Kick-off memo: search and rescue quadcopter

County search and rescue teams want a view from the air within minutes of reaching a trailhead. We will build them an electric quadcopter with a gimbal camera, 50 a year.

It carries a day camera and a thermal camera, each 22 mm square and together 50 g. Their line of sight must run from 20° above the horizon to straight down, and the picture must stay level while the aircraft rolls 30° either way.

All-up mass is 2.5 kg at most. It must hover for 19 minutes on 300 W and land with a fifth of its charge left. The teams' chargers take 14.8 V lithium packs. The pilot may be 1 km away.

With propellers off, it must go into the teams' existing case: 550 x 550 mm and 230 mm deep inside.

It will be landed badly. A hard landing puts 37 N upward on one foot, or 47 N at a slant when the aircraft drifts and the foot grips. Everything aboard must stay put at 3 g. Standing on level ground with a level picture, the camera must clear the ground by 20 mm at any tilt. The switch that arms the motors needs protection from a 30 N knock.

It works in drizzle and dust, up to 40 °C. A fault in the camera unit must not take the flight control down. A team must be able to change a broken arm in the field with a hand tool.

Parts and labour, thermal camera included, should stay under 6,000 dollars. We are a small workshop for light machined and sheet parts: no single piece may need more than 1,000 dollars of tooling, and one fitter assembles each aircraft.

The designer's answer:

**Hovering on 300 watts**

Nineteen minutes at 300 W is 95 Wh, and with a fifth left the pack must hold 119 Wh. At 14.8 V an 8 Ah pack gives 118 Wh, a few seconds short, so I take 8.2 Ah: 121 Wh in 145 x 62 x 37 mm, and about 700 g. Around it I budget 2.28 kg in all, so each rotor lifts 5.6 N.

Hover power falls as the propeller grows. A 203 mm propeller would need about 254/203 times the shaft power of a 254 mm one, a quarter more, so I take 254 mm. At 6,000 rpm it needs 0.087 N m, or 55 W at the shaft. Four take 220 W, which leaves 80 W for losses and electronics. A bought 700 rpm/V outrunner, rated at 0.12 N m and 0.2 N m peak, drives it directly. Full thrust is 11.3 N at 8,500 rpm and 0.175 N m: 45 N in all, twice the weight.

**Fixed arms, folding legs**

The motors stand 610 mm apart diagonally. Over the motor bells the aircraft measures 474 x 497 mm, so the arms fit the case without hinges. Height is the problem: it stands 236 mm tall, and the case is 230 mm deep. Fixed legs therefore lose. Mine swing 90° inward under the arms, which leaves 211 mm from the camera pod to the roof screws.

Each arm is a 12 x 1 mm tube in 7075. The worst load is 47 N slanting outward on a rear foot: 37 N up, 297 mm from the clamp, and 29 N level, 137 mm below the tube. That makes 15,000 N mm, which over a section modulus of 88 mm³ is 170 MPa, about a third of yield. The rear arms are 32 mm longer than the front pair, which moves the middle of the lift 11 mm aft, toward the battery.

Bonded arms would be lighter, but a team couldn't change one. Two slit clamps grip each tube, and a dowel in an open slot sets its angle. Two screws from below release it. The motor's leads run inside the tube.

The clamps sit between two 2 mm plates. Carbon laminate would be stiffer, but it costs more. Phenolic laminate routes cleanly, so the cost aim decides for it. The front clamps are only 16 mm apart, so their screws work hardest; a 0.5 mm aluminium gusset lies under the four front pinch screws.

**Legs that land, drag and fold**

The foot is 82 mm outboard of the pivot. A load of 37 N gives 3.0 N m, which a flat shoulder on the arm's knuckle takes. In a drifting landing the slanting 47 N is 37 N up and 29 N inward on a leading foot, or outward on a trailing one, where the shoulder gets 7.2 N m. The inward part acts 144.5 mm below the pivot, so 1.2 N m tries to fold the leg. A sprung 4 mm cross pin, 23.6 mm from the pivot, holds that with about 50 N. Finger and thumb draw it back.

Legs, knuckles and motor cups are sintered in PA12. Two hundred legs a year can't pay for a mould, and printing gives the lattice and the fork in one piece. I estimate 26 MPa in the leg in a hard landing with a sideways skid, still to be tested.

**A level picture from two small servos**

The aircraft can yaw, so the gimbal needs only roll and tilt. Direct-drive gimbal motors would be smoother, but they need their own drivers and current to hold still. I use two 13 g metal-geared servos, rated at 0.06 N m. The gimbal weighs about 290 g; taken at 45 mm radius, and brought to 400°/s in 0.1 s, it needs 0.04 N m.

The roll servo carries torque only. The roll frame hangs on two 8 x 12 mm flanged bearings round a fixed axle, and a slotted coupler joins the servo to it. With all 290 g on the tilt axis, 76 mm ahead, bearings 6 mm apart carry about 35 N each, and 105 N at 3 g. Tilt runs on the servo's horn at one side and a 4 x 8 mm bearing at the other.

Four silicone balls isolate the gimbal, each with a pin through it that catches the gimbal if the silicone tears. The cameras give off 2.2 W in a closed pod, so their aluminium bracket has two fins that stand out through the lid into the rotors' wash.

**A hull without moulds**

Injection moulds break the tooling limit, and printing two hulls of 251 x 186 mm costs too much build volume. Both shells are formed from 1.5 mm ASA sheet over simple raised tools, so their walls lean 4° and 5°. The upper shell overlaps the lower, with a sponge seal between. A nose hook and two captive thumb screws hold it.

Cooling air enters through a grille in the belly and leaves through four holes under the right flank, so neither faces the rain. A bent steel loop stands over the arming switch. With that loop alone the lever, which reaches 9 mm below the belly, would be open from below, so a second one stands round it on the slanting panel, its bar 6 mm lower than the lever. The two bars are 26 mm apart: the thumb goes in between them, and a finger from below.

**Power, signals and leads**

Each motor's controller limits itself to 15 A, so the four draw 60 A at most, the battery connector's rating. The electronics add up to 3 A, so the limit must drop to 14 A. Hovering takes 20 A. The controllers shed heat through pads into a 1 mm aluminium spreader. The servos and the pod's sensor have their own 5 V converter with a 2 A resettable fuse; both servos stalled take 1.6 A. The cameras' 12 V has a fuse of its own, and the autopilot is fed separately. Signal plugs on a board differ in their number of poles, so they can't be swapped.

The 900 MHz aerial hangs outside the hull, clear of the battery. The gimbal's leads hang in loops, so that they don't stiffen its motion.

**Building and mending one**

The fitter builds arms, power stage, deck and gimbal on the bench. The clamps go between the hub plates and the arms slide in; then come pods, lower shell, power stage and deck. The gimbal snaps on from below. Battery, upper shell and propellers come last. To change an arm, the team lifts off the upper shell, takes out the battery, pulls two plugs through a window in the deck and slackens two screws.

**Check against the memo**

- Mass: 2.28 kg by estimate, to be weighed.
- Airborne within minutes: to be timed, with four propellers to bolt on.
- Hover: met by calculation with a new pack: 8.2 x 14.8 x 0.8 / 300 is 0.324 h, or 19.4 minutes, but a pack worn by 3% misses 19, so a larger one is needed to hold that as packs age. The 300 W is to be tested.
- Pack voltage and camera size: met, at 14.8 V and 22 mm square.
- Sight line and roll: met, 20° up to 90° down and 30° each way.
- Case: met, 474 x 497 x 211 mm inside 550 x 550 x 230.
- Ground clearance: 23 mm at the worst tilt, before the arms bend by about 1 mm and the silicone balls sag, so to be measured under weight. At full roll it drops to about 10 mm, so the gimbal must be parked level before landing.
- Landing: the arm holds at 170 MPa, a third of yield; leg, knuckle and hub are to be proof-loaded before release, with the outward slant too.
- 3 g: to be tested, above all the deck under the battery.
- Knock: a centred one makes 253 MPa at the upper loop's thread, and normalised C45 yields at about 340. Near a corner it could be up to double, so both loops need M4 legs. A knock from below meets the lower loop at 45°, which makes about 180 MPa. The tail wall and the slanting panel are to be tested. What is narrower than 27 mm can still pass between a loop's legs, and a branch thinner than 26 mm between the two bars; there the lever relies on its own lock.
- Camera fault: separate, fused supplies keep the autopilot fed, but its servo and sensor wires share a plug with 12 V and must be protected, which isn't in the model yet; to be tested with shorted leads.
- Arm change: met, with one hex key.
- Drizzle, dust, 40 °C and 1 km: to be tested. The motors are open to air and water, and the belly grille to dust, so it needs a filter.
- Tooling and cost: not costed. Formed shells, phenolic plates, printed nylon and hobby servos serve both, but both must be priced before release.

Three weak spots stay open. There is no battery hatch, so each change of pack means lifting the upper shell; the teams are to be asked about that. Servo gears have backlash, and the roll bearings sit close together, so the picture may twitch slightly; if it does, direct-drive motors must replace the servos. Phenolic plates flex more than carbon ones, which take over if the hub fails its proof load.

design.py (build123d, millimetres) builds the pieces and their assembly, and ends with product, the parts list, where each made piece names the folder of its shop programs. Its other words: bodies: what moves as one, the first standing still; joins: how the copies of a body hold; joints: a tree, each at 0 in the pose drawn; after: joints that move first; holds_by: the pair that keeps a setting, or hand, or load; lifted: off the floor for this move; stops: copies that meet at the end of a range; springs: their two ends; cables: drawn only; order: each copy with the way it comes from, and how far; show: about six seconds of the product at work; in_place: wound, tied or threaded where it sits; yearly: how many are made in a year; spec: the ratings, loads, sizes and flows of such a product; turn: leaves its place by turning; drives: what moves each axis; tools: tool points with their payload; balances: it walks, flies, swims or balances; tolerances: datums, sizes and fits that matter, by piece. Part 1 of 4:

FILE: design.py
"""Search and rescue quadcopter with folding legs and a two-axis day and thermal camera gimbal.

The nose points to -x, the left side is -y, the feet stand on z = 0 and the arms' axes cross over the origin.
"""
import functools
import math

from build123d import *


# ---- Fasteners ----
# Screws into metal are set in medium threadlocker; those that bear on nylon are tightened to 0.2 N m.
M2_CLEAR, M25_CLEAR, M3_CLEAR = 2.2, 2.7, 3.2
M2_FREE, M3_FREE = 2.4, 3.4  # in printed pieces, and where a part is aligned before its screws are tightened
M3_WASHER_T = 0.5
PITCH = {2: 0.4, 2.5: 0.45, 3: 0.5, 4: 0.7, 6: 1}
CLINCH_HOLE, STUD_HOLE = 4.2, 3  # self-clinching M2.5 standoffs and M3 studs
INSERT_D, INSERT_L = 4, 4  # M3 heat-set insert
TAPPING_D, TAPPING_PILOT, TAPPING_CLEAR, TAPPING_L = 2.2, 1.8, 2.4, 6.5
LEAD_IN = 0.3
SEAT_GRIP, LAMINATE_GRIP = 0.01, 0.02  # pressed outer rings: N7 in the yoke, and a flanged ring in a plate
JOURNAL_PLAY, IDLER_PLAY = 0.015, 0.02  # inner rings slide on: greased on the roll axle, bonded on the idler axle
BOND_GAP = 0.15  # a side, in printed seats
PLATE_T = 2
BOARD_T = 1.6

# ---- Arms ----
ARM_Z = 137
FRONT_REACH, REAR_REACH = 289, 321
ARMS = [(225, FRONT_REACH), (315, REAR_REACH), (45, REAR_REACH), (135, FRONT_REACH)]  # heading and reach
TUBE_D, TUBE_WALL = 12, 1  # 7075: an arm takes 140 N at its foot before it yields
TUBE_ROOT, TUBE_SHORT = 14, 2  # from the hub's centre; short of the rotor's axis
TUBE_SEAT = TUBE_D + 2 * BOND_GAP  # nothing crosses the bore: dowel, pivot pin and the cup's peg key the tube in its top wall only

# ---- Hub ----
CLAMP_W, CLAMP_H, CLAMP_T, CLAMP_PITCH, CLAMP_BORE = 24, 8, 8, 18, 12.03
CLAMP_JAW, CLAMP_SLIT = 4, 1.5
INNER_CLAMP, OUTER_CLAMP = 19, {FRONT_REACH: 35, REAR_REACH: 50}
DOWEL_D, DOWEL_L, DOWEL_HOLE, DOWEL_SEAT = 3, 6, 3.1, 2.98
BOTTOM_Z, TOP_Z = ARM_Z - CLAMP_H - PLATE_T, ARM_Z + CLAMP_H  # the plates' undersides
BOTTOM_OUTLINE = [(-37, 20), (-19, 38), (-8, 45), (30, 47), (48, 30), (65, 22)]
WING = [(-32, 48), (-41, 57), (-41, 70), (11, 101), (54, 67), (35, 48)]
WING_R, WING_TIP_R = 4, 22
TOP_OUTLINE = [(-37, 20), (-26, 34), *WING[:5], (44, 52), (50, 30), (64, 20)]
GUSSET_OUTLINE, GUSSET_T = [(-37, 22), (-27, 23), (-9, 3)], M3_WASHER_T
HARNESS_HOLE, LEAD_HOLE = 25, 6
POD_LEAD_AT = (22, 68)
LAMP_AT, LAMP_D, LAMP_H = (-19, -20), 7, 3.5
STANDOFF_AT = [(-28, 52), (33, 67)]  # each side

# ---- Motor cup and motor: outrunner 3508, from its mounting face ----
CUP_D, CUP_BELOW, CUP_DECK, CUP_RIM, CUP_WALL, CUP_PILLAR = 36, 8, 8, 1.5, 1.5, 6.4
CUP_SEAM, PEG_D, PEG_HOLE, PEG_IN = 0.4, 2.8, 3, 10  # the seam stays open, so that the screws squeeze the tube
NAV_D, NAV_L, NAV_Z = 3.5, 3.5, -3.2
MOTOR_CIRCLE = 25  # four M3, which straddle the tube
BASE_D, BASE_T, BASE_TUBE, BASE_H = 33, 4.5, 12, 15.5
STATOR_D, STATOR_Z, STATOR_H, TEETH, TOOTH_W = 35, 6.5, 8, 12, 3
MAGNETS, MAGNET_T, AIR_GAP = 14, 1.8, 0.4
BELL_D, BELL_Z, BAND_TOP, SEAT_Z, SEAT_D = 43, 4.5, 15, 20.5, 14
SHAFT_D, MOTOR_BEARING = 4, (4, 9, 4)  # 684
MOTOR_BEARING_Z = (1.6, BASE_H - MOTOR_BEARING[2])
STUD_D, STUD_L, STUD_PLAIN = 6, 16.5, 5  # M6 propeller stud: plain inside the hub, and threaded on through the nut's nylon ring
PROP_D, PROP_PITCH, PROP_HUB_D, PROP_HUB_H, PROP_ANGLE = 254, 114, 13, 6, -22  # 10 x 4.5 inch
BLADE = [(4, 6, 1.6), (14, 12, 2.2), (28, 21, 2.4), (48, 27, 2.3), (72, 27, 1.9), (96, 22, 1.4), (116, 15, 1), (PROP_D / 2, 6, 0.6)]  # radius, chord, thickness

# ---- Knuckle and leg, from the tube's axis under the pivot ----
PIVOT_IN, PIVOT_UP, PIVOT_D, PIVOT_HOLE, FOLD = 52, 7.5, 4, 4.1, 90
PIVOT_GROOVE_W = 3  # across the tube's crown, where the pin keys the knuckle
SLEEVE_D, SLEEVE_X, KNUCKLE_W, KNUCKLE_EAR_R, KEEL_R, KEEL_W = 15.4, (-20, 18), 15.4, 4.8, 24.6, 9
SHOULDER_Z, SHOULDER_X, CROTCH_R = -8, (-24, 26), KEEL_R + 0.4  # the crotch meets the shoulder's outer end when open, its inner end when folded
WASHER_T, CHEEK_T, CHEEK_R, FORK_PLAY = 0.8, 3.5, 5.5, 0.4
FORK_W = KNUCKLE_W + 2 * WASHER_T + 2 * CHEEK_T + FORK_PLAY
CHEEK_OUTLINE = [(-4, 15), (-10, -4), (9.5, -16.5), (24, -27), (36, -30), (41, -24), (26, -7), (12, 6.5)]
CHEEK_TAPER = (16, 43, 12)  # from, to, width there
LEG_T, LEG_FLANGE, LEG_RIB = 9, 2.6, 1.5  # 26 MPa in a hard landing with a sideways skid
LEG_BACK = [(22, SHOULDER_Z), (37, -19), (51, -37), (71, -75), (82, -111), (85, -131)]
LEG_FRONT = [(24, -27), (42, -51), (59, -80), (72, -111), (78, -131)]
LATTICE = [-26, -33, -38, -47, -52, -62, -66, -77, -80, -90, -93, -103, -106, -116]  # heights of its nodes, back and front in turn
FOOT_X, FOOT_L, FOOT_W, FOOT_H, PAD_T = 82, 21, 12, 5.5, 1.5
# The lock pin lies across the fork and is sprung into a square-sided notch of the keel; finger and thumb draw it back with 10 N.
DETENT_ANGLE, DETENT_R, DETENT_TRAVEL, DETENT_SLOT, DETENT_BORE = -45, KEEL_R - 1, 3.5, 4.3, 4.5
NOTCHES = (0, 70, FOLD)  # open; parked, still on its feet with the pod 18 clear; and flat for the case
SPRING_D, SPRING_WIRE, SPRING_COILS, SPRING_FITTED, SPRING_FREE = 4, 0.5, 10, 12, 16
SPRING_START = DETENT_R + PIVOT_D / 2
LOCK_GRIP = 3  # of the lock pin's head and tail
PIN_HEAD_D, PIN_HEAD_T, PIN_GROOVE_D, PIN_GROOVE_W, PIN_TAIL, PIN_PLAY = 7, 1, 3.2, 0.65, 1.2, 0.3

# ---- Fuselage ----
PLAN = [(-141, 35), (34, 93), (110, 30)]  # nose, shoulder and tail at the seam
BELLY_Z, KNEE_Z, SEAM_Z, RIM_Z, ROOF_Z = 152, 161, 172, 176, 233
SHELL_T, HOOD_R, TUB_R = 1.5, 6, 4
WALL_SCATTER = 0.05  # a formed wall comes out this much thicker under the panel nuts
HOOD_DRAFT, TUB_DRAFT, TUB_CHAMFER, TUB_INSET = 4, 5, 45, 3.2
HOOD_PROFILE = [(-141, 180), (-95, 218.5), (30, ROOF_Z), (97, ROOF_Z)]  # the roof between its edges, and its thumb screws
FLOOR_Z = BELLY_Z + SHELL_T
SEAL_Z, SEAL_H, SEAL_SQUEEZE = SEAM_Z + 0.5, 3, 0.8  # a third of the strip
ROOF_WASHER, ROOF_WASHER_SQUEEZE = (3.1, 10, 1), 0.2  # rubber, under the thumb screws
THUMB_HEAD, THUMB_L, THUMB_THREAD, THUMB_WAIST = (12, 2.5), 18, 6, 2.2  # captive
RETAINER_D, RETAINER_WEB, RETAINER_CHAMFER, RETAINER_GROOVE = 8, 2, 1, (6, 1.5)
HOOK_X, HOOK_Z, HOOK_T, HOOK_TOE, HOOK_W = -119, 168.5, 3, 4, 20  # the toe's tip, under the keeper in the nose
HOOK_PAD, KEEPER_FOOT = (-132, -120), (-124, -106)  # their bonded faces along x
VENT_X, VENT_D, VENT_HOLE, VENT_PORE = -89, 25, 21, 2.8
AIR_OUTLET_X, AIR_OUTLET_D = (62, 72, 82, 92), 7  # under the right flank, past the power stage
STATIC_PORT_X, STATIC_PORT_D = -62, 2
FAIRING = [(0, 1), (6, 0.98), (10, 0.94), (12.5, 0.87), (13.5, 0.78)]  # height, and share of the wing's outline
WING_ROOT, COVER_T, BOSS_D = (8, 48), 1.2, 8
PAN_RIM, PAN_DEPTH = 3, 13
PAN_SLOT_X, PAN_SLOT_W, PAN_SLOT_H = (-20, -10, 0, 10), 6, 7  # toward the hub and down to the floor: air comes in and rain runs out
PAN_FLOOR = [(-21, 48), (-27, 54), (-27, 63), (10, 79), (39, 61), (28, 48)]
AERIAL_X, AERIAL_Z, AERIAL_STUB, AERIAL_L, AERIAL_D, AERIAL_SWIVEL = 68, 222.5, 25, 138, 8.5, 8
SMA_D, SMA_HOLE, SMA_PITCH = 6.35, 6.5, 0.706  # SMA, 1/4-36
LOOP_Z, LOOP_W, LOOP_OUT, LOOP_IN, LOOP_D, LOOP_R, LOOP_THREAD = 167, 30, 25, 8, 3, 6, 12
BACKING_SIZE, BACKING_T = (42, 8), 2
SWITCH_Y, SWITCH_HOLE = -4, 6.2
PAYLOAD_AT, PAYLOAD_THREAD, PAYLOAD_HOLE = (83, -21), 10, 10.2

# ---- Inside the fuselage ----
SPREADER_T, SPREADER_OUTLINE = 1, [(-36, 20), (-34, 54), (14, 70), (32, 74.5), (75, 37.5)]
SPREADER_WINDOW = 22
BOARD_POST, STANDOFF_L, DECK_STUD_L, DECK_STUD_IN, ROOF_POST_L = 4, 20, 20, 3.5, 45
BOARD_Z = FLOOR_Z + BOARD_POST
DECK_Z = FLOOR_Z + SPREADER_T + STANDOFF_L
DECK_TOP = DECK_Z + PLATE_T
RETAINER_L = ROOF_Z - SHELL_T - DECK_TOP - ROOF_POST_L
DECK_OUTLINE = [(-121, 31), (34, 82), (86, 38)]
DECK_WINDOWS = [(-90, 0, 30, 30), (4, 0, 56, 46), (53, 0, 24, 36)]  # with the battery out, fingers reach the arms' plugs through the second
DECK_WAY_AT, DECK_WAY_D = (-50, 42), 14  # a cable hole on each side, which passes the plugs
ESC_SIZE, ESC_HOLES = (27, 48), [(-9.8, 10), (9.5, -12)]
ESC_X, ESC_Y = {FRONT_REACH: -10, REAR_REACH: 19}, 38
MR30_AT, MR30_PINS, MR30_LUGS, MR30_SIZE = (-5, -4), 3.5, (6.5, 5), (11.5, 5.2, 2)  # MR30: the middle of its pins, their pitch, its lugs and its section, which passes an arm clamp
XT30_AT, XT30_PINS, XT30_LUGS, XT30_SIZE = (6.3, 17), 5, (5.5, 10), (10.2, 5.2, 0.8)  # XT30
SOCKET_BACK_Y, SOCKET_PIN_HOLE, SOCKET_LUG_HOLE = 4, 1.9, 1  # both lie flat, with their mouths toward the hub
MR30_MOUTH, XT30_MOUTH, MR30_PLUG_L, XT30_PLUG_L, PLUG_NOSE = 8, 13, 12, 5.5, 6  # from the pins; from the mouth to the solder cups
SUPPLY_HOLE, XT60_HOLE = 2.15, 4.5
GAP_PAD_AT, GAP_PAD_SIZE, GAP_PAD_DENT = (-6.4, 2.6), (12, 8, 3.5), 1  # on the low switches and their copper strip, clear of the sockets' pins, squeezed to 3
ESC_SIGNAL_AT, ESC_LAMP_AT = (-3.7, 10.6), (9.5, -20.4)
POWER_X, POWER_OUTLINE = 55, [(-19, 50), (7, 50), (19, 38)]
POWER_HOLES = [(-13, -18), (13, -18), (13, 18), (-13, 18), (-10.3, 46.5)]  # the last takes the push of the battery plug
OUTLET_X, OUTLET_Y = (-11.5, -16), (-3.5, -10.5, 10.5, 3.5)  # plus and minus; a row for each arm
XT60_AT, XT60_SIZE, XT60_H, XT60_PINS = (1, 41), (15.6, 8.2, 1.2), 16, 7.2  # XT60
AVIONICS_PLUG_AT, PAYLOAD_PLUG_AT = (-9.5, -45), (14.4, -31)
FC_X, FC_SIZE, FC_PITCH, FC_MOUNT_D, FC_MOUNT_H, FC_MOUNT_THREAD = -90, 54, 45, 8, 10, 4
FC_Z = DECK_TOP + FC_MOUNT_H
FC_PLUGS = {"Motors": (22.5, 6.6), "Power": (22.5, -9), "Gimbal": (10, -22.5), "Video": (0, -22.5), "Modem": (-9.5, -22.5), "Receiver": (7, 22.5), "Panel": (-8, 22.5), "Satellite": (-22.5, 0)}
SHELF_POST_AT, SHELF_POST_L, SHELF_OUTLINE = (-70, 34), 30, [(-95, 16), (-75, 16), (-75, 39), (-63, 39)]
GPS_X, GPS_SIZE = -79, (30, 30, 7)
BATTERY_X, BATTERY_SIZE, BATTERY_VOLTS, BATTERY_PAD_T = 17, (145, 62, 37), 14.8, 2
TRAY_T, TRAY_R, TRAY_LIP, TRAY_PLAY, TRAY_HOLES = 1, 1, 12, 1.5, (118, 28)
BATTERY_Z = DECK_TOP + TRAY_T + BATTERY_PAD_T
STRAP_X, STRAP_W, STRAP_T = (-24, 22), 16, 1.2
MODEM_AT, MODEM_SIZE, MODEM_PITCH = (25, -49), (54, 28, 12), 44
POD_RADIO_AT, POD_RADIO_SIZE = (2, 61), (30, 20, 7)

# ---- Gimbal: both axes pass through (TILT_X, 0, GIMBAL_Z) ----
TILT_X, GIMBAL_Z, SIGHT_DOWN = -7, 55, 50
DAMPER_AT, DAMPER_D, DAMPER_H, DAMPER_NECK, DAMPER_LIP = [(0, 34), (52, 15)], 13, 13, 6, 9
SAFETY_D, SAFETY_HEAD_D, SAFETY_HEAD_T, SAFETY_GAP, DAMPER_BORE, DAMPER_LIP_T = 2.6, 9, 1, 2.5, 3.4, 1.5  # an anti-drop pin through each damper
SAFETY_GROOVE_D, SAFETY_L = 2, DAMPER_H + 2 * (PLATE_T + DAMPER_LIP_T) + SAFETY_GAP
SAFETY_MOUTH = 1.8  # the washer is slotted, and snaps into the pin's groove from the side
DAMPED_Z = BOTTOM_Z - DAMPER_H - PLATE_T
DAMPED_OUTLINE = [(-8, 41), (8, 41), (58, 23), (76, 22)]
HANGER_X, HANGER_T, HANGER_R, HANGER_TOE, HANGER_W, HANGER_END_R = 79, 3, 3, 58, 42, 13
HANGER_SCREW_AT, HANGER_WINDOW = (63, 7), (88, 22, 14)
AXLE_FLANGE_D, AXLE_FLANGE_T, AXLE_SCREW_PITCH, AXLE_SHOULDER_D = 24, 4, 16, 9.2
PILOT_HOLE, PILOT_D, PILOT_L = 6, 5.8, 2.5
ROLL_BEARING, IDLER_BEARING = (8, 12, 3.5, 13.6, 0.8), (4, 8, 3, 9.2, 0.6)  # MF128, MF84: bore, outside, width, flange, its thickness
YOKE_X, YOKE_T, YOKE_HUB_D, YOKE_WAIST, YOKE_END, YOKE_END_L, YOKE_SCREW_PITCH = 65, 8, 20, 11, 22, 12, 14
CIRCLIP_T, CIRCLIP_GROOVE_D, CIRCLIP_GROOVE_W, CIRCLIP_BACK, CIRCLIP_LUG, CIRCLIP_GAP = 0.8, 7.6, 0.9, 1.5, (2.4, 3.2), 1.8  # DIN 471
SHIM = (8.05, 10, 0.3)  # keeps the circlip's lugs off the outer ring
CIRCLIP_GROOVE_Z = HANGER_X - YOKE_X + ROLL_BEARING[4] + SHIM[2]
FRAME_IN, STIFFENER_T, STIFFENER_W = 49, 2, 6  # half the length of yoke and posts
SIDE_Y = FRAME_IN + STIFFENER_T
SIDE_OUTLINE = [(-22, -16), (77, -16), (77, 3), (69, 16), (-9, 16), (-22, 4)]  # x, and height over the axes
SIDE_WINDOW = (19, -7, 21, 7)
POST_D, POST_X, POST_PITCH, TAP_DEPTH = 6, 41, 22, 8
TIE_Y, TIE_W, TIE_T, TIE_HEAD, TIE_LEAD = -30, 2.5, 1, (5, 3.6, 4.7), 3.4  # holds the tilt servo's lead on the upper post
SERVO_POST_L, SERVO_POST_Y, SERVO_PLATE_H = 18.5, 26, 20
SERVO_L, SERVO_W, SERVO_EARS, SERVO_EAR_T, SERVO_PITCH = 22.8, 12.2, 32.3, 2.5, 27.8  # 13 g micro servo
SERVO_UP, SERVO_DOWN, SERVO_AXIS, SERVO_COLLAR, SPLINE_D, SPLINE_H, SPLINE_TEETH = 6.8, 15.9, 6.1, 4, 4.8, 3, 21
SERVO_LEAD_AT, SERVO_THREAD_L = (SERVO_AXIS, 0, 4 - SERVO_DOWN), 4
SERVO_MID, SPLINE_TOP = SERVO_AXIS - SERVO_L / 2, SERVO_UP + SERVO_COLLAR + SPLINE_H
ROLL_PLATE_X = YOKE_X - SERVO_POST_L - PLATE_T
ROLL_SERVO_X = ROLL_PLATE_X - SERVO_EAR_T
HORN_D, HORN_T, HORN_PITCH, HORN_TOP = 18, 3, 13, 15
COUPLER_D, COUPLER_T, COUPLER_SLOT, COUPLER_DEPTH, COUPLER_BORE = 20, 5, 4, 2.8, 4.2
TONGUE_T, TONGUE_L, TONGUE_GAP = 3.97, 2.6, 0.2  # the axle's tongue slides in the coupler, so that the servo bears torque only
AXLE_END = ROLL_SERVO_X + HORN_TOP + COUPLER_T + TONGUE_GAP - TONGUE_L
CRADLE_IN = SIDE_Y - HORN_TOP - PLATE_T
CHEEK_PLATE = [(-44, -5), (-14, -5), (-9, -7), (9, -7), (14, -5), (32, -5), (32, 5), (12, 11), (-12, 11), (-44, 8)]  # from the tilt axis
CHEEK_SLOT = (-19, 2, 11, 6)
BAR, BAR_X, BAR_SCREW_Y = 6, (-30, 27), 22
CRADLE_POST_AT, TRIM_D, TRIM_L, TRIM_CHAMFER = (-39, 2), 10, 5, 0.8
IDLER_D, IDLER_SHOULDER_D = 8, 5.2
POD_W, POD_T, POD_R, POD_FLANGE_X, POD_FLANGE_W = 60, 1.6, 4, (-34, 31), 64
POD_SPLIT, POD_BROW, POD_FACE, POD_BACK = -BAR / 2, (-23, -5), 35, 22
POD_LID = [(-23, POD_SPLIT), (-3, 22), (11, 22), (POD_BACK, 13), (POD_BACK, POD_SPLIT)]
WINDOW_DOWN, WINDOW_Y, WINDOW_D, WINDOW_T, LENS_D = 16.5, 11.5, 20, 1, 16
CAMERA_SIZE, CAMERA_DEPTH, CAMERA_SCREWS = 22, 29, [(-8, 3), (8, 3)]
BRACKET_SCREW_Y, LID_SCREW_AT, POD_CABLE_X = 25.6, (-1.5, 3), 4.3
FIN_ROOT, FIN_R, FIN_Y, FIN_L, FIN_PLAY = -13.5, 2, (5, 23), 28, 0.3  # the camera bracket's fins stand out of the lid, in the rotors' wash
SENSOR_SIZE, SENSOR_T, SENSOR_PLUG_AT = (16, 19), 1, (-4.6, 1)


# ---- Helpers ----
def both_sides(points):
    """Points on the right side, and their mirror images on the left, in order round an outline."""
    return [*[(x, -y) for x, y in points], *reversed(points)]


def polar(radius, angle):
    return radius * math.cos(math.radians(angle)), radius * math.sin(math.radians(angle))


def tan(angle):
    return math.tan(math.radians(angle))


def along(at, axis, x=None):
    """The place whose z axis runs from a point along a direction."""
    return Plane(origin=at, z_dir=axis, x_dir=x).location


def rounded(points, radius):
    """An outline with all its corners rounded."""
    turning = sum(a[0] * b[1] - b[0] * a[1] for a, b in zip(points, [*points[1:], points[0]]))
    with BuildSketch() as outline:
        Polygon(*(points if turning > 0 else points[::-1]), align=None)
        if radius:
            fillet(outline.vertices(), radius)
    return outline.sketch


def half_width(x):
    """Of the fuselage, at the seam."""
    (x0, y0), (x1, y1) = PLAN[:2] if x < PLAN[1][0] else PLAN[1:]
    return y0 + (y1 - y0) * (x - x0) / (x1 - x0)


def side_wall(x, z, inset, lean, side=-1):
    """The place on the fuselage's left or right side at a height, set in from the seam, with z out of a wall that leans in by lean."""
    (x0, y0), (x1, y1) = PLAN[:2] if x < PLAN[1][0] else PLAN[1:]
    out = Vector(y0 - y1, side * (x1 - x0), 0).normalized()
    return along(Vector(x, side * half_width(x) - inset / out.Y, z), out + Vector(0, 0, tan(lean)), (-out.Y, out.X, 0))


UP, DOWN = (0, 0, 1), (0, 0, -1)
ON_BASE = (Align.CENTER, Align.CENTER, Align.MIN)
UNDER = (Align.CENTER, Align.CENTER, Align.MAX)

# Screw patterns and places that several pieces share
CLAMP_AT = [Rot(0, 0, heading) * Pos(r, 0, 0) for heading, reach in ARMS for r in (INNER_CLAMP, OUTER_CLAMP[reach])]
HUB_SCREWS = [tuple((clamp * Pos(0, side * CLAMP_PITCH / 2)).position)[:2] for clamp in CLAMP_AT for side in (-1, 1)]
MOTOR_HOLES = [polar(MOTOR_CIRCLE / 2, angle) for angle in (45, 135, 225, 315)]
ESC_AT = [Pos(ESC_X[reach], math.copysign(ESC_Y, polar(1, heading)[1])) * Rot(0, 0, 180 * (heading > 180)) for heading, reach in ARMS]
BOARD_SCREWS = [*[tuple((esc * Pos(*hole)).position)[:2] for esc in ESC_AT for hole in ESC_HOLES], *[(POWER_X + x, y) for x, y in POWER_HOLES]]
FC_SCREWS = both_sides([(FC_X - FC_PITCH / 2, FC_PITCH / 2), (FC_X + FC_PITCH / 2, FC_PITCH / 2)])
TRAY_SCREWS = both_sides([(-TRAY_HOLES[0] / 2, TRAY_HOLES[1] / 2), (TRAY_HOLES[0] / 2, TRAY_HOLES[1] / 2)])
MODEM_SCREWS = [(MODEM_AT[0] + side * MODEM_PITCH / 2, MODEM_AT[1]) for side in (-1, 1)]
SERVO_SCREWS = [SERVO_MID - SERVO_PITCH / 2, SERVO_MID + SERVO_PITCH / 2]
FRAME_SCREWS = [(x, side * pitch / 2) for x, pitch in ((POST_X, POST_PITCH), (YOKE_X + YOKE_T / 2, YOKE_SCREW_PITCH)) for side in (-1, 1)]
CRADLE_SCREWS = [*[(x, 0) for x in BAR_X], CRADLE_POST_AT]
POD_SCREWS = both_sides([(x, BAR_SCREW_Y) for x in BAR_X])
KNEE_INSET = TUB_INSET + (RIM_Z - KNEE_Z) * tan(TUB_DRAFT)
CHAMFER_Z = (BELLY_Z + KNEE_Z) / 2
CHAMFER_INSET = KNEE_INSET + (KNEE_Z - CHAMFER_Z) * tan(TUB_CHAMFER)
AERIAL_AT = side_wall(AERIAL_X, AERIAL_Z, (AERIAL_Z - SEAM_Z) * tan(HOOD_DRAFT), HOOD_DRAFT)
STATIC_PORT_AT = side_wall(STATIC_PORT_X, CHAMFER_Z, CHAMFER_INSET, -TUB_CHAMFER)
AIR_OUTLETS = [side_wall(x, CHAMFER_Z, CHAMFER_INSET, -TUB_CHAMFER, 1) for x in AIR_OUTLET_X]
SWITCH_AT = along((PLAN[2][0] - CHAMFER_INSET, SWITCH_Y, CHAMFER_Z), (1, 0, -tan(TUB_CHAMFER)), (0, 1, 0))
LOOP_AT = along((PLAN[2][0] - TUB_INSET - (RIM_Z - LOOP_Z) * tan(TUB_DRAFT), 0, LOOP_Z), (1, 0, -tan(TUB_DRAFT)), (0, 1, 0))
LOOP_LEGS = [LOOP_AT * Pos(side * LOOP_W / 2, 0) for side in (-1, 1)]
LOW_LOOP_LEGS = [SWITCH_AT * Pos(side * LOOP_W / 2, 0) for side in (-1, 1)]  # the second loop stands round the lever
POD_FACE_AT = Pos(POD_BROW[0], 0, POD_BROW[1]) * Rot(0, 90 - SIGHT_DOWN, 0) * Pos(WINDOW_DOWN, 0, 0)  # x down the face, z into the pod


# ---- Arms and hub ----
def tube_keys(reach):
    """From an arm tube's root: the end of the dowel's slot, the pivot pin's groove and the hole for the cup's peg."""
    return [r - TUBE_ROOT for r in (INNER_CLAMP, reach - PIVOT_IN, reach - PEG_IN)]


def arm_tube(reach):
    slot, groove, peg = tube_keys(reach)
    with BuildPart() as tube:
        with BuildSketch(Plane.YZ):
            Circle(TUBE_D / 2)
            Circle(TUBE_D / 2 - TUBE_WALL, mode=Mode.SUBTRACT)
        extrude(amount=reach - TUBE_SHORT - TUBE_ROOT)
        with BuildSketch():
            SlotCenterToCenter(2 * slot, DOWEL_HOLE)
            with Locations((peg, 0)):
                Circle(PEG_HOLE / 2)
        extrude(amount=TUBE_D, mode=Mode.SUBTRACT)
        with Locations((groove, 0, PIVOT_UP - PIVOT_HOLE / 2)):
            Box(PIVOT_GROOVE_W, TUBE_D, TUBE_D, align=ON_BASE, mode=Mode.SUBTRACT)
    return tube.part


def make_front_arm_tube():
    return arm_tube(FRONT_REACH)


def make_rear_arm_tube():
    return arm_tube(REAR_REACH)


def make_arm_clamp():
    """A slit collar, with the tube along z and y up. Both plates screw into it; the lower screw on the slit's side pinches the tube."""
    with BuildPart() as clamp:
        with BuildSketch():
            Rectangle(CLAMP_W, 2 * CLAMP_H)
            Circle(CLAMP_BORE / 2, mode=Mode.SUBTRACT)
        extrude(amount=CLAMP_T / 2, both=True)
        chamfer(clamp.edges().filter_by(GeomType.CIRCLE), LEAD_IN)
        with Locations((0, CLAMP_JAW - CLAMP_H, 0)):
            Box(CLAMP_W, CLAMP_SLIT, CLAMP_T, align=(Align.MIN, Align.MIN, Align.CENTER), mode=Mode.SUBTRACT)
        with Locations(*[along((side * CLAMP_PITCH / 2, -CLAMP_H, 0), (0, -1, 0)) for side in (-1, 1)]):
            CounterBoreHole(3 / 2, M3_CLEAR / 2, CLAMP_JAW + CLAMP_SLIT / 2)  # M3
        with Locations(along((0, CLAMP_H, 0), (0, 1, 0))):
            Hole(DOWEL_SEAT / 2, CLAMP_H)
    return clamp.part


def make_hub_bottom_plate():
    with BuildPart() as plate:
        with BuildSketch():
            add(rounded(both_sides(BOTTOM_OUTLINE), WING_R))
            with Locations(*HUB_SCREWS):
                Circle(M3_CLEAR / 2, mode=Mode.SUBTRACT)
            with Locations(*both_sides(DAMPER_AT)):
                Circle(DAMPER_NECK / 2, mode=Mode.SUBTRACT)
            Circle(LEAD_HOLE / 2, mode=Mode.SUBTRACT)  # status lamp's lead
        extrude(amount=PLATE_T)
    return plate.part


def make_hub_top_plate():
    """With a wing on each side, whose edge shows between fairing and pan."""
    with BuildPart() as plate:
        with BuildSketch() as outline:
            Polygon(*both_sides(TOP_OUTLINE), align=None)
            fillet(outline.vertices().filter_by(lambda v: abs(v.Y) < WING[3][1] - 1), WING_R)
            fillet(outline.vertices().filter_by(lambda v: abs(v.Y) > WING[3][1] - 1), WING_TIP_R)
            with Locations(*HUB_SCREWS, *both_sides(STANDOFF_AT)):
                Circle(M3_CLEAR / 2, mode=Mode.SUBTRACT)
            with Locations(*CLAMP_AT[::2]):
                Circle(DOWEL_HOLE / 2, mode=Mode.SUBTRACT)
            with Locations(*both_sides([POD_LEAD_AT])):
                Circle(LEAD_HOLE / 2, mode=Mode.SUBTRACT)
            Circle(HARNESS_HOLE / 2, mode=Mode.SUBTRACT)
        extrude(amount=PLATE_T)
    return plate.part


def gusset_screws():
    """The four front clamp screws that lie nearest the centre line."""
    return [(x, y) for x, y in HUB_SCREWS if x < -abs(y)]


def make_hub_gusset():
    with BuildPart() as gusset:
        with BuildSketch():
            add(rounded(both_sides(GUSSET_OUTLINE), 2))
            with Locations(*gusset_screws()):
                Circle(M3_CLEAR / 2, mode=Mode.SUBTRACT)
        extrude(amount=GUSSET_T)
    return gusset.part


@functools.cache
def cup_form():
    """Both halves of a motor's cup, on the rotor's axis at the tube's height, x outward."""
    r = CUP_D / 2
    with BuildPart() as cup:
        with BuildSketch(Plane.XY.offset(-CUP_BELOW)):
            Circle(r)
        extrude(amount=CUP_BELOW + CUP_DECK + CUP_RIM)
        fillet(cup.edges().group_by(Axis.Z)[0], 1)
        with BuildSketch(Plane.XY.offset(CUP_DECK)):  # pilot for the motor's base
            Circle(BASE_D / 2 + 0.2)
        extrude(amount=CUP_RIM, mode=Mode.SUBTRACT)
        chamfer(cup.edges().group_by(Axis.Z)[-1].sort_by(SortBy.LENGTH)[0], LEAD_IN)
        with BuildSketch(Plane.XY.offset(CUP_WALL - CUP_BELOW)):  # room for the leads, round the tube's saddle and four pillars
            Circle(r - 2)
            with Locations((-TUBE_SHORT + 1, 0)):
                Rectangle(r, TUBE_D + 2 * CUP_WALL, align=(Align.MAX, Align.CENTER), mode=Mode.SUBTRACT)
            with PolarLocations(MOTOR_CIRCLE / 2 + CUP_PILLAR / 2, 4, 45):
                SlotCenterToCenter(CUP_PILLAR, CUP_PILLAR, mode=Mode.SUBTRACT)
        extrude(amount=CUP_D, mode=Mode.SUBTRACT)
        with Locations(along((-TUBE_SHORT, 0, 0), (-1, 0, 0))):
            Cylinder(TUBE_D / 2, r, align=ON_BASE, mode=Mode.SUBTRACT)
            Cylinder(TUBE_D / 2 - TUBE_WALL - 0.4, 4, mode=Mode.SUBTRACT)  # a shoulder that keeps the leads off the tube's edge
        with Locations(*[along((x, y, -CUP_BELOW), DOWN) for x, y in MOTOR_HOLES]):
            CounterSinkHole(M3_FREE / 2, 3.36, CUP_BELOW + CUP_DECK, 90)
    return cup.part


def make_motor_cup():
    """The lower half. Only its outer pillars reach the upper half."""
    with BuildPart() as cup:
        add(cup_form())
        split(bisect_by=Plane.XY.offset(-CUP_SEAM / 2), keep=Keep.BOTTOM)
        with BuildSketch(Plane.XY.offset(-CUP_SEAM / 2)):
            with Locations(*[(x, y) for x, y in MOTOR_HOLES if x > 0]):
                Circle(CUP_PILLAR / 2 - LEAD_IN)
                Circle(M3_FREE / 2, mode=Mode.SUBTRACT)
        extrude(amount=CUP_SEAM)
        with Locations(along((CUP_D / 2, 0, NAV_Z), (1, 0, 0))):
            Hole(NAV_D / 2 + BOND_GAP, 3)
    return cup.part


def make_motor_seat():
    """The cup's upper half, with the peg that keys it to the tube."""
    with BuildPart() as seat:
        add(cup_form())
        split(bisect_by=Plane.XY.offset(CUP_SEAM / 2), keep=Keep.TOP)
        with Locations((-PEG_IN, 0, TUBE_D / 2 - TUBE_WALL)):
            Cylinder(PEG_D / 2, 2 * TUBE_WALL, align=ON_BASE)
    return seat.part


def on_detent(radius, fold=0):
    """The place on the lock pin's line, in the leg's side view, with x away from the pivot."""
    return Pos(0, PIVOT_UP) * Rot(0, 0, DETENT_ANGLE - fold) * Pos(radius, 0)


def make_knuckle():
    """x outward: a sleeve with an ear for the pivot, a notched keel for the lock pin, and a shoulder for both stops."""
    with BuildPart() as knuckle:
        with BuildSketch(Plane.YZ.offset(SLEEVE_X[0])):
            Circle(SLEEVE_D / 2)
        extrude(amount=SLEEVE_X[1] - SLEEVE_X[0])
        chamfer(knuckle.edges().filter_by(GeomType.CIRCLE), 0.5)
        with BuildSketch(Plane.XZ):
            with Locations((0, PIVOT_UP)):
                Circle(KEEL_R)
            Rectangle(2 * KEEL_R, 2 * KEEL_R, align=(Align.CENTER, Align.MIN), mode=Mode.SUBTRACT)
            add(rounded([(SHOULDER_X[0], 0), (SHOULDER_X[0], SHOULDER_Z), (SHOULDER_X[1], SHOULDER_Z), (SHOULDER_X[1], 0)], 0))
        extrude(amount=KEEL_W / 2, both=True)
        with BuildSketch(Plane.XZ):  # the ear, whose sides are the thrust faces
            with Locations((0, PIVOT_UP)):
                Circle(KNUCKLE_EAR_R)
            Trapezoid(4 * KNUCKLE_EAR_R, PIVOT_UP + 1.5, 59, align=(Align.CENTER, Align.MIN))
        extrude(amount=KNUCKLE_W / 2, both=True)
        with BuildSketch(Plane.XZ):
            with Locations(*[on_detent(DETENT_R + KEEL_R / 2, fold) for fold in NOTCHES]):
                SlotCenterToCenter(KEEL_R, DETENT_SLOT)
            with Locations((0, PIVOT_UP)):
                Circle(PIVOT_HOLE / 2)
        extrude(amount=KNUCKLE_W, both=True, mode=Mode.SUBTRACT)
        with Locations(along((0, 0, 0), (1, 0, 0))):
            Cylinder(TUBE_SEAT / 2, 4 * KEEL_R, mode=Mode.SUBTRACT)
        with Locations(along((SLEEVE_X[0], 0, 0), (1, 0, 0))):
            Cone(TUBE_SEAT / 2 + LEAD_IN, TUBE_SEAT / 2, LEAD_IN, align=ON_BASE, mode=Mode.SUBTRACT)
    return knuckle.part


def lattice_nodes():
    """The corners of the leg's zigzag, just within the inner edges of its two flanges."""
    nodes = []
    for k, z in enumerate(LATTICE):
        curve = Edge.make_spline([(*p, 0) for p in (LEG_BACK, LEG_FRONT)[k % 2]])
        t = min((i / 200 for i in range(201)), key=lambda t: abs(curve.position_at(t).Y - z))
        inward = curve.tangent_at(t).cross(Vector(UP)) * (1, -1)[k % 2]
        nodes.append(tuple(curve.position_at(t) + inward * (LEG_FLANGE - LEG_RIB / 2))[:2])
    return nodes


def make_leg():
    """x outward: a fork with slots for the lock pin, a curved lattice and a cross foot."""
    start, end, narrow = CHEEK_TAPER
    nodes = lattice_nodes()
    with BuildPart() as leg:
        with BuildSketch(Plane.XZ) as cheeks:
            Polygon(*CHEEK_OUTLINE, align=None)
            fillet(cheeks.vertices().filter_by(lambda v: v.X < 0), CHEEK_R)
            fillet(cheeks.vertices().filter_by(lambda v: v.X > CHEEK_R), 2)
        extrude(amount=FORK_W / 2, both=True)
        with BuildSketch(Plane.XY.offset(2 * PIVOT_UP)):
            Polygon(*both_sides([(-start, FORK_W / 2 + 1), (start, FORK_W / 2 + 1), (end, narrow / 2)]), align=None)
        extrude(amount=-ARM_Z, mode=Mode.INTERSECT)
        with BuildSketch(Plane.XZ):  # room for the knuckle; the crotch stays
            Rectangle(2 * end, 2 * end)
            with Locations((PIVOT_UP - SHOULDER_Z, SHOULDER_Z)):
                Rectangle(end, end, align=(Align.MIN, Align.MAX), mode=Mode.SUBTRACT)
            with Locations((0, PIVOT_UP)):
                Circle(CROTCH_R)
        extrude(amount=FORK_W / 2 - CHEEK_T, both=True, mode=Mode.SUBTRACT)
        with BuildSketch(Plane.XZ):
            with BuildLine():
                Spline(*LEG_BACK)
                Line(LEG_BACK[-1], LEG_FRONT[-1])
                Spline(*LEG_FRONT)
                Line(LEG_FRONT[0], LEG_BACK[0])
            make_face()
            for corners in zip(nodes, nodes[1:], nodes[2:]):
                with BuildSketch(mode=Mode.SUBTRACT):
                    add(rounded(corners, 0))
                    offset(amount=-LEG_RIB / 2)
        extrude(amount=LEG_T / 2, both=True)
        with BuildSketch(Plane.XY.offset(PAD_T - ARM_Z)):
            with Locations((FOOT_X, 0)):
                RectangleRounded(FOOT_L, FOOT_W, 2)
        extrude(amount=2)
        with BuildSketch(Plane.XY.offset(PAD_T + 2 - ARM_Z)):
            with Locations((FOOT_X, 0)):
                RectangleRounded(FOOT_L, FOOT_W, 2)
        with BuildSketch(Plane.XY.offset(PAD_T + FOOT_H - ARM_Z)):
            with Locations((FOOT_X, 0)):
                RectangleRounded(FOOT_L - 8, FOOT_W - 1.5, 1.5)
        loft()
        with BuildSketch(Plane.XZ):
            with Locations((0, PIVOT_UP)):
                Circle(PIVOT_HOLE / 2)
            with Locations(on_detent(DETENT_R + DETENT_TRAVEL / 2)):
                SlotOverall(PIVOT_D + DETENT_TRAVEL, DETENT_SLOT)
        extrude(amount=FORK_W, both=True, mode=Mode.SUBTRACT)
        with Locations(Pos(0, 0, PIVOT_UP) * Rot(0, 90 - DETENT_ANGLE, 0)):
            Cylinder(DETENT_BORE / 2, SPRING_START + SPRING_FITTED, align=ON_BASE, mode=Mode.SUBTRACT)
    return leg.part


def make_foot_pad():
    with BuildPart() as pad:
        with BuildSketch():
            RectangleRounded(FOOT_L, FOOT_W, 2)
        extrude(amount=PAD_T)
    return pad.part


def fork_pin(head, tail):
    """From the underside of its head, along -z; the groove takes a DIN 6799 3.2 clip."""
    r, groove = PIVOT_D / 2, -FORK_W - PIN_PLAY
    tip = groove - PIN_GROOVE_W - tail
    with BuildPart() as pin:
        with BuildSketch(Plane.XZ):
            add(rounded([(0, head), (PIN_HEAD_D / 2 - LEAD_IN, head), (PIN_HEAD_D / 2, head - LEAD_IN), (PIN_HEAD_D / 2, 0), (r, 0), (r, tip + LEAD_IN), (r - LEAD_IN, tip), (0, tip)], 0))
            with Locations((PIN_GROOVE_D / 2, groove)):
                Rectangle(r, PIN_GROOVE_W, align=(Align.MIN, Align.MAX), mode=Mode.SUBTRACT)
        revolve(axis=Axis.Z)
    return pin.part


def make_pivot_pin():
    return fork_pin(PIN_HEAD_T, PIN_TAIL)


def make_lock_pin():
    return fork_pin(LOCK_GRIP, LOCK_GRIP)


def make_detent_spring():
    return ring(SPRING_D - 2 * SPRING_WIRE, SPRING_D, SPRING_FITTED)


# ---- Fuselage ----
@functools.cache
def hood_form(below=0):
    """The upper shell's outside as a solid, carried on below the seam."""
    foot = SEAM_Z - below
    (nose, _), _, (tail, _) = PLAN
    tail_lean = (tail - HOOD_PROFILE[-1][0]) / (ROOF_Z - SEAM_Z)
    with BuildPart() as form:
        with BuildSketch(Plane.XY.offset(foot)):
            Polygon(*both_sides([*PLAN[:2], (tail + 10, half_width(tail + 10))]), align=None)
            if below:
                offset(amount=below * tan(HOOD_DRAFT), kind=Kind.INTERSECTION)
        extrude(amount=ROOF_Z + 1 - foot, taper=HOOD_DRAFT)
        with BuildSketch(Plane.XZ):
            add(rounded([(nose - 10, foot), (nose - 10, HOOD_PROFILE[0][1]), *HOOD_PROFILE, (tail + below * tail_lean, foot)], 0))
        extrude(amount=2 * PLAN[1][1], both=True, mode=Mode.INTERSECT)
        fillet(form.edges().filter_by(lambda e: e.center().Z > foot + 1), HOOD_R)
    return form.part


@functools.cache
def tub_form(above=0, inset=0):
    """The lower shell as a solid, carried on above the rim and set in from the outside."""
    knee = KNEE_Z + inset * tan((TUB_DRAFT + TUB_CHAMFER) / 2)
    with BuildPart() as form:
        with BuildSketch(Plane((0, 0, RIM_Z + above), (1, 0, 0), DOWN)):
            Polygon(*both_sides(PLAN), align=None)
            offset(amount=above * tan(TUB_DRAFT) - TUB_INSET - inset, kind=Kind.INTERSECTION)
        extrude(amount=RIM_Z + above - knee, taper=TUB_DRAFT)
        extrude(form.faces().sort_by(Axis.Z)[0], amount=knee - BELLY_Z - inset, taper=TUB_CHAMFER)
        fillet(form.edges().filter_by(lambda e: e.center().Z < RIM_Z + above - 1), TUB_R - inset)
    return form.part


@functools.cache
def hood_room(inset=SHELL_T):
    """The upper shell's inside, which is the shape of its forming tool."""
    with BuildPart() as room:
        add(hood_form(10))
        offset(amount=-inset)
    return room.part


def tub_room():
    return tub_form(10, SHELL_T)


def hood_holes():
    """Each hole's place, with z out of the shell, and its diameter."""
    return [(AERIAL_AT, SMA_HOLE), *[(Pos(x, y, ROOF_Z), M3_CLEAR) for x, y in both_sides(STANDOFF_AT[1:])]]


def tub_holes():
    floor = [((0, 0), HARNESS_HOLE), ((VENT_X, 0), VENT_HOLE), (PAYLOAD_AT, PAYLOAD_HOLE), *[(p, M3_CLEAR) for p in both_sides(STANDOFF_AT)], *[(p, LEAD_HOLE) for p in both_sides([POD_LEAD_AT])]]
    return [*[(along((*p, BELLY_Z), DOWN), d) for p, d in floor], (SWITCH_AT, SWITCH_HOLE), (STATIC_PORT_AT, STATIC_PORT_D), *[(place, AIR_OUTLET_D) for place in AIR_OUTLETS], *[(leg, M3_CLEAR) for leg in (*LOOP_LEGS, *LOW_LOOP_LEGS)]]


def make_upper_shell():
    with BuildPart() as shell:
        add(hood_form())
        add(hood_room(), mode=Mode.SUBTRACT)
        for place, d in hood_holes():
            with Locations(place):
                Cylinder(d / 2, 3 * SHELL_T, mode=Mode.SUBTRACT)
    return shell.part


def make_lower_shell():
    with BuildPart() as shell:
        add(tub_form())
        add(tub_room(), mode=Mode.SUBTRACT)
        for place, d in tub_holes():
            with Locations(place):
                Cylinder(d / 2, 3 * SHELL_T, mode=Mode.SUBTRACT)
    return shell.part


def wing_section(points, z, inset=0):
    """A level section through a side pod."""
    with BuildSketch(Plane.XY.offset(z)) as section:
        add(rounded(points, 0))
        if inset:
            offset(amount=-inset, kind=Kind.INTERSECTION)
        corners = section.vertices().sort_by(Axis.Y)
        fillet(corners[:-1], WING_R - inset)
        fillet(section.vertices().sort_by(Axis.Y)[-1], WING_TIP_R - inset)
    return section.sketch


@functools.cache
def make_right_fairing():
    """Closes the wing against the lower shell, which stands on its two bosses."""
    foot, (x0, y0) = TOP_Z + PLATE_T, WING_ROOT
    levels = [(foot + h, [(x0 + (x - x0) * share, y0 + (y - y0) * share) for x, y in WING]) for h, share in FAIRING]
    with BuildPart() as fairing:
        loft([wing_section(points, z) for z, points in levels])
        loft([wing_section(points, z - COVER_T * k / (len(levels) - 1), COVER_T) for k, (z, points) in enumerate(levels)], mode=Mode.SUBTRACT)
        with Locations((0, 0, -0.5)):
            add(tub_form(), mode=Mode.SUBTRACT)
        with BuildSketch(Plane.XY.offset(foot)):  # ribs from the bosses to the inner wall
            for x, y in STANDOFF_AT:
                with Locations((x - BOSS_D / 3, y)):
                    Rectangle(COVER_T, y - y0 - COVER_T / 2, align=(Align.CENTER, Align.MAX))
        extrude(amount=BELLY_Z - foot - 1.5)
        with Locations(*[(x, y, foot) for x, y in STANDOFF_AT]):
            Cylinder(BOSS_D / 2, BELLY_Z - foot, align=ON_BASE)
            Cylinder(M3_FREE / 2, BELLY_Z - foot, align=ON_BASE, mode=Mode.SUBTRACT)
    return fairing.part


def make_left_fairing():
    with BuildPart() as fairing:
        add(mirror(make_right_fairing(), Plane.XZ, mode=Mode.PRIVATE))
    return fairing.part


@functools.cache
def make_right_pan():
    with BuildPart() as form:
        loft([wing_section(WING, TOP_Z), wing_section(WING, TOP_Z - PAN_RIM), wing_section(PAN_FLOOR, TOP_Z - PAN_DEPTH)], ruled=True)
    with BuildPart() as pan:
        add(form.part)
        loft([wing_section(WING, TOP_Z, COVER_T), wing_section(WING, TOP_Z - PAN_RIM + 0.8, COVER_T), wing_section(PAN_FLOOR, TOP_Z - PAN_DEPTH + COVER_T, COVER_T)], ruled=True, mode=Mode.SUBTRACT)
        with BuildPart():
            with Locations(*[(x, y, TOP_Z) for x, y in STANDOFF_AT]):
                Cylinder(BOSS_D / 2, PAN_DEPTH, align=UNDER)
            with Locations((0, 0, 0.6)):
                add(form.part, mode=Mode.INTERSECT)
        with Locations(*[(x, y, TOP_Z) for x, y in STANDOFF_AT]):
            Hole(INSERT_D / 2, INSERT_L + 1)
        with Locations(*[(WING_ROOT[0] + x, WING_ROOT[1], TOP_Z - PAN_DEPTH + COVER_T) for x in PAN_SLOT_X]):
            Box(PAN_SLOT_W, 4 * COVER_T, PAN_SLOT_H, align=ON_BASE, mode=Mode.SUBTRACT)
    return pan.part


def make_left_pan():
    with BuildPart() as pan:
        add(mirror(make_right_pan(), Plane.XZ, mode=Mode.PRIVATE))
    return pan.part


def make_vent_grille():
    """Its flange lies under the belly, its spigot in the hole."""
    with BuildPart() as grille:
        Cylinder(VENT_D / 2, 1, align=UNDER)
        chamfer(grille.edges().group_by(Axis.Z)[0], LEAD_IN)
        Cylinder(VENT_HOLE / 2 - BOND_GAP, 3, align=ON_BASE)
        chamfer(grille.edges().group_by(Axis.Z)[-1], 0.5)
        with Locations((0, 0, 0.3)):
            Cylinder(VENT_HOLE / 2 - 1.5, 3, align=ON_BASE, mode=Mode.SUBTRACT)
        for radius, count in ((7.4, 12), (3.7, 6), (0, 1)):
            with PolarLocations(radius, count):
                Hole(VENT_PORE / 2)
    return grille.part


def make_guard_loop():
    """One of two that guard the arming switch, from above and from below; z out of the shell, M3 on both legs."""
    with BuildPart() as loop:
        with BuildLine(Plane.XZ) as path:
            FilletPolyline((-LOOP_W / 2, -LOOP_IN), (-LOOP_W / 2, LOOP_OUT), (LOOP_W / 2, LOOP_OUT), (LOOP_W / 2, -LOOP_IN), radius=LOOP_R)
        with BuildSketch(Plane((-LOOP_W / 2, 0, -LOOP_IN))):
            Circle(LOOP_D / 2)
        sweep(path=path.line)
    return loop.part


# ---- Inside the fuselage ----
def make_nose_hook():
    """Bonded under the upper shell's nose. The shell is hooked in with its tail raised, and swung down onto the roof posts."""
    heel, sole, (front, back) = HOOK_X - HOOK_TOE - HOOK_T, HOOK_Z - HOOK_T, HOOK_PAD
    with BuildPart() as hook:
        with BuildSketch(Plane.XZ):
            add(rounded([(heel, sole), (HOOK_X, sole), (HOOK_X, HOOK_Z - 1), (HOOK_X - 1, HOOK_Z), (heel + HOOK_T, HOOK_Z), (heel + HOOK_T, FC_Z), (back, FC_Z + 2 * HOOK_T), (back, ROOF_Z), (front, ROOF_Z), (front, FC_Z - HOOK_T), (heel, RIM_Z)], 0))
        extrude(amount=HOOK_W / 2, both=True)
        add(hood_room(), mode=Mode.INTERSECT)
    return hook.part

def make_nose_keeper():
    """Bonded to the lower shell's floor, with its lip over the hook's toe."""
    (front, back), wall, top, foot = KEEPER_FOOT, HOOK_X + 1, HOOK_Z + HOOK_T, FLOOR_Z + PLATE_T
    lip = HOOK_X - HOOK_TOE + 0.6
    with BuildPart() as keeper:
        with BuildSketch(Plane.XZ):
            add(rounded([(front, FLOOR_Z), (back, FLOOR_Z), (back, foot), (wall + HOOK_T + 2, foot + 2), (wall + HOOK_T, top), (lip, top), (lip, HOOK_Z + 0.6), (lip + 0.6, HOOK_Z), (wall, HOOK_Z), (wall, foot + 2), (front, foot)], 0))
        extrude(amount=HOOK_W / 2 + 2, both=True)
    return keeper.part


def make_screw_retainer():
    """Bonded under the roof, from there down. The thumb screw's thread is run through its web and is then captive; the groove takes the lanyard."""
    r, free, (groove_d, groove_w) = RETAINER_D / 2, M3_FREE / 2, RETAINER_GROOVE
    with BuildPart() as retainer:
        with BuildSketch(Plane.XZ):
            add(rounded([(3 / 2, 0), (r - RETAINER_CHAMFER, 0), (r, -RETAINER_CHAMFER), (r, -RETAINER_L), (free, -RETAINER_L), (free, -RETAINER_WEB), (3 / 2, (free - 3 / 2) / tan(59) - RETAINER_WEB)], 0))  # M3
            with Locations((groove_d / 2, -RETAINER_L / 2)):
                Rectangle(r, groove_w, align=(Align.MIN, Align.CENTER), mode=Mode.SUBTRACT)
        revolve(axis=Axis.Z)
    return retainer.part


def make_guard_backing():
    """Spreads a knock on the guard loop over the tail wall."""
    with BuildPart() as backing:
        with BuildSketch():
            RectangleRounded(*BACKING_SIZE, 2)
            with GridLocations(LOOP_W, 0, 2, 1):
                Circle(M3_CLEAR / 2, mode=Mode.SUBTRACT)
        extrude(amount=BACKING_T)
    return backing.part


def make_heat_spreader():
    with BuildPart() as spreader:
        with BuildSketch():
            add(rounded(both_sides(SPREADER_OUTLINE), 3))
            Circle(HARNESS_HOLE / 2 + 4, mode=Mode.SUBTRACT)
            with Locations((POWER_X, 0)):
                RectangleRounded(SPREADER_WINDOW, SPREADER_WINDOW, 4, mode=Mode.SUBTRACT)
            with Locations(*BOARD_SCREWS):
                Circle(CLINCH_HOLE / 2, mode=Mode.SUBTRACT)
            with Locations(*both_sides(STANDOFF_AT)):
                Circle(M3_CLEAR / 2, mode=Mode.SUBTRACT)
            with Locations(*both_sides([(POD_LEAD_AT[0], POD_LEAD_AT[1] + 3)])):
                SlotCenterToCenter(6, LEAD_HOLE + 2, rotation=90, mode=Mode.SUBTRACT)
        extrude(amount=SPREADER_T)
    return spreader.part


def make_deck():
    with BuildPart() as deck:
        with BuildSketch():
            add(rounded(both_sides(DECK_OUTLINE), 6))
            for x, y, length, width in DECK_WINDOWS:
                with Locations((x, y)):
                    RectangleRounded(length, width, 5, mode=Mode.SUBTRACT)
            with Locations((POWER_X + XT60_AT[0], XT60_AT[1])):
                RectangleRounded(XT60_SIZE[0] + 4, XT60_SIZE[1] + 4, 2, mode=Mode.SUBTRACT)
            with Locations(*both_sides([(x, BATTERY_SIZE[1] / 2 + 1) for x in STRAP_X])):
                SlotOverall(STRAP_W + 4, 3.6, mode=Mode.SUBTRACT)
            with Locations(*both_sides([DECK_WAY_AT])):
                Circle(DECK_WAY_D / 2, mode=Mode.SUBTRACT)
            with Locations(*both_sides([*STANDOFF_AT, SHELF_POST_AT]), *FC_SCREWS, *MODEM_SCREWS, *[(BATTERY_X + x, y) for x, y in TRAY_SCREWS]):
                Circle(M3_CLEAR / 2, mode=Mode.SUBTRACT)
        extrude(amount=PLATE_T)
    return deck.part


def make_receiver_shelf():
    with BuildPart() as shelf:
        with BuildSketch():
            add(rounded(both_sides(SHELF_OUTLINE), 4))
            with Locations(*both_sides([SHELF_POST_AT])):
                Circle(M3_CLEAR / 2, mode=Mode.SUBTRACT)
        extrude(amount=PLATE_T)
    return shelf.part


def tray_windows():
    """Over the deck's, from the battery's middle."""
    with BuildSketch() as windows:
        for x, y, length, width in DECK_WINDOWS[1:]:
            with Locations((x - BATTERY_X, y)):
                RectangleRounded(length, width, 5)
    return windows.sketch


def tray_holes():
    """In the tray's floor: the windows, and four holes for flush studs."""
    with BuildSketch() as holes:
        add(tray_windows())
        with Locations(*TRAY_SCREWS):
            Circle(STUD_HOLE / 2)
    return holes.sketch


def make_battery_tray():
    end = BATTERY_SIZE[0] / 2 + TRAY_PLAY + TRAY_T
    with BuildPart() as tray:
        with BuildSketch(Plane.XZ) as section:
            Rectangle(2 * end, TRAY_LIP, align=(Align.CENTER, Align.MIN))
            fillet(section.vertices().group_by(Axis.Y)[0], TRAY_R + TRAY_T)
            with Locations((0, TRAY_T)):
                RectangleRounded(2 * (end - TRAY_T), 2 * TRAY_LIP, TRAY_R, align=(Align.CENTER, Align.MIN), mode=Mode.SUBTRACT)
        extrude(amount=BATTERY_SIZE[1] / 2 - 1, both=True)
        extrude(tray_holes(), amount=TRAY_T, mode=Mode.SUBTRACT)
    return tray.part


def make_battery_pad():
    with BuildPart() as pad:
        with BuildSketch():
            RectangleRounded(BATTERY_SIZE[0] - 2, BATTERY_SIZE[1] - 2, 3)
            add(tray_windows(), mode=Mode.SUBTRACT)
        extrude(amount=BATTERY_PAD_T)
    return pad.part


def board(outline, holes, thickness=BOARD_T):
    """A bare circuit board; holes are (x, y, diameter)."""
    with BuildPart() as bare:
        with BuildSketch():
            add(outline)
            for x, y, d in holes:
                with Locations((x, y)):
                    Circle(d / 2, mode=Mode.SUBTRACT)
        extrude(amount=thickness)
    return bare.part


def make_power_board():
    pins = [(XT60_AT[0] + side * XT60_PINS / 2, XT60_AT[1], XT60_HOLE) for side in (-1, 1)]
    return board(rounded(both_sides(POWER_OUTLINE), 2), [*[(x, y, M25_CLEAR) for x, y in POWER_HOLES], *pins, *[(x, y, SUPPLY_HOLE) for x in OUTLET_X for y in OUTLET_Y]])


def socket_pins(poles, pitch):
    return [(k - (poles - 1) / 2) * pitch for k in range(poles)]


def socket_holes(at, poles, pitch, lugs):
    """For a flat socket's pins and its two lugs."""
    return [*[(at[0] + x, at[1], SOCKET_PIN_HOLE) for x in socket_pins(poles, pitch)], *[(at[0] + side * lugs[0], at[1] - lugs[1], SOCKET_LUG_HOLE) for side in (-1, 1)]]


def make_speed_controller():
    sockets = [*socket_holes(MR30_AT, 3, MR30_PINS, MR30_LUGS), *socket_holes(XT30_AT, 2, XT30_PINS, XT30_LUGS)]
    return board(RectangleRounded(*ESC_SIZE, 2), [*[(x, y, M25_CLEAR) for x, y in ESC_HOLES], *sockets])


def make_flight_controller():
    return board(RectangleRounded(FC_SIZE, FC_SIZE, 3), [(x - FC_X, y, M3_CLEAR) for x, y in FC_SCREWS])


def make_pod_sensor():
    return board(RectangleRounded(*SENSOR_SIZE, 1), [], SENSOR_T)


# ---- Gimbal ----
def make_damper_plate():
    with BuildPart() as plate:
        with BuildSketch():
            add(rounded(both_sides(DAMPED_OUTLINE), 5))
            with Locations((22, 0)):
                RectangleRounded(30, 26, 6, mode=Mode.SUBTRACT)
            with Locations(*both_sides(DAMPER_AT)):
                Circle(DAMPER_NECK / 2, mode=Mode.SUBTRACT)
            with Locations(*both_sides([HANGER_SCREW_AT])):
                Circle(M3_CLEAR / 2, mode=Mode.SUBTRACT)
        extrude(amount=PLATE_T)
    return plate.part


def hanger_web():
    """The hanger's upright leg below its bend: x across the aircraft, y up from the roll axis."""
    top, (middle, height, width) = DAMPED_Z - HANGER_T - HANGER_R - GIMBAL_Z, HANGER_WINDOW
    with BuildSketch() as web:
        Circle(HANGER_END_R)
        Polygon((-HANGER_END_R, 0), (HANGER_END_R, 0), (HANGER_W / 2, top - 12), (HANGER_W / 2, top), (-HANGER_W / 2, top), (-HANGER_W / 2, top - 12), align=None)
        with Locations((0, middle - GIMBAL_Z - 6)):
            RectangleRounded(width, height, 4, mode=Mode.SUBTRACT)
        Circle(PILOT_HOLE / 2, mode=Mode.SUBTRACT)
        with GridLocations(AXLE_SCREW_PITCH, 0, 2, 1):
            Circle(M3_CLEAR / 2, mode=Mode.SUBTRACT)
    return web.sketch


def make_hanger():
    """One bend; origin on the roll axis, in the leg's front face."""
    top, toe = DAMPED_Z - GIMBAL_Z, HANGER_TOE - HANGER_X
    with BuildPart() as hanger:
        with BuildSketch(Plane.YZ):
            add(hanger_web())
        extrude(amount=HANGER_T)
        with BuildSketch(Plane.XZ):
            with Locations((-HANGER_R, top - HANGER_T - HANGER_R)):
                Circle(HANGER_R + HANGER_T)
                Circle(HANGER_R, mode=Mode.SUBTRACT)
                Rectangle(HANGER_W, HANGER_W, align=Align.MIN, mode=Mode.INTERSECT)
            with Locations((toe, top)):
                Rectangle(-toe - HANGER_R, HANGER_T, align=(Align.MIN, Align.MAX))
        extrude(amount=HANGER_W / 2, both=True)
        with Locations(*[(x - HANGER_X, y, top) for x, y in both_sides([HANGER_SCREW_AT])]):
            Hole(M3_CLEAR / 2, HANGER_T)
    return hanger.part


def roll_axle_profile():
    """Radius and z, from the pilot's end to the servo's."""
    shoulder, end = HANGER_X - YOKE_X - YOKE_T - ROLL_BEARING[4], HANGER_X - AXLE_END
    pilot, flange, step, r = PILOT_D / 2, AXLE_FLANGE_D / 2, AXLE_SHOULDER_D / 2, (ROLL_BEARING[0] - JOURNAL_PLAY) / 2
    return [(pilot - LEAD_IN, -PILOT_L), (pilot, LEAD_IN - PILOT_L), (pilot, 0), (flange, 0), (flange, AXLE_FLANGE_T), (step, AXLE_FLANGE_T), (step, shoulder), (r, shoulder), (r, end - LEAD_IN), (r - LEAD_IN, end)]


def make_roll_axle():
    """From the flange's back along z. It stands still, and its tongue holds the roll servo's output."""
    end = HANGER_X - AXLE_END
    with BuildPart() as axle:
        with BuildSketch(Plane.XZ):
            add(rounded([(0, -PILOT_L), *roll_axle_profile(), (0, end)], 0))
            with Locations((CIRCLIP_GROOVE_D / 2, CIRCLIP_GROOVE_Z)):
                Rectangle(1, CIRCLIP_GROOVE_W, align=Align.MIN, mode=Mode.SUBTRACT)
        revolve(axis=Axis.Z)
        with BuildSketch(Plane.XY.offset(end)):
            Circle(ROLL_BEARING[0])
            Rectangle(TONGUE_T, 2 * ROLL_BEARING[0], mode=Mode.SUBTRACT)
        extrude(amount=-TONGUE_L, mode=Mode.SUBTRACT)
        with GridLocations(AXLE_SCREW_PITCH, 0, 2, 1):
            Hole(3 / 2)  # M3
    return axle.part
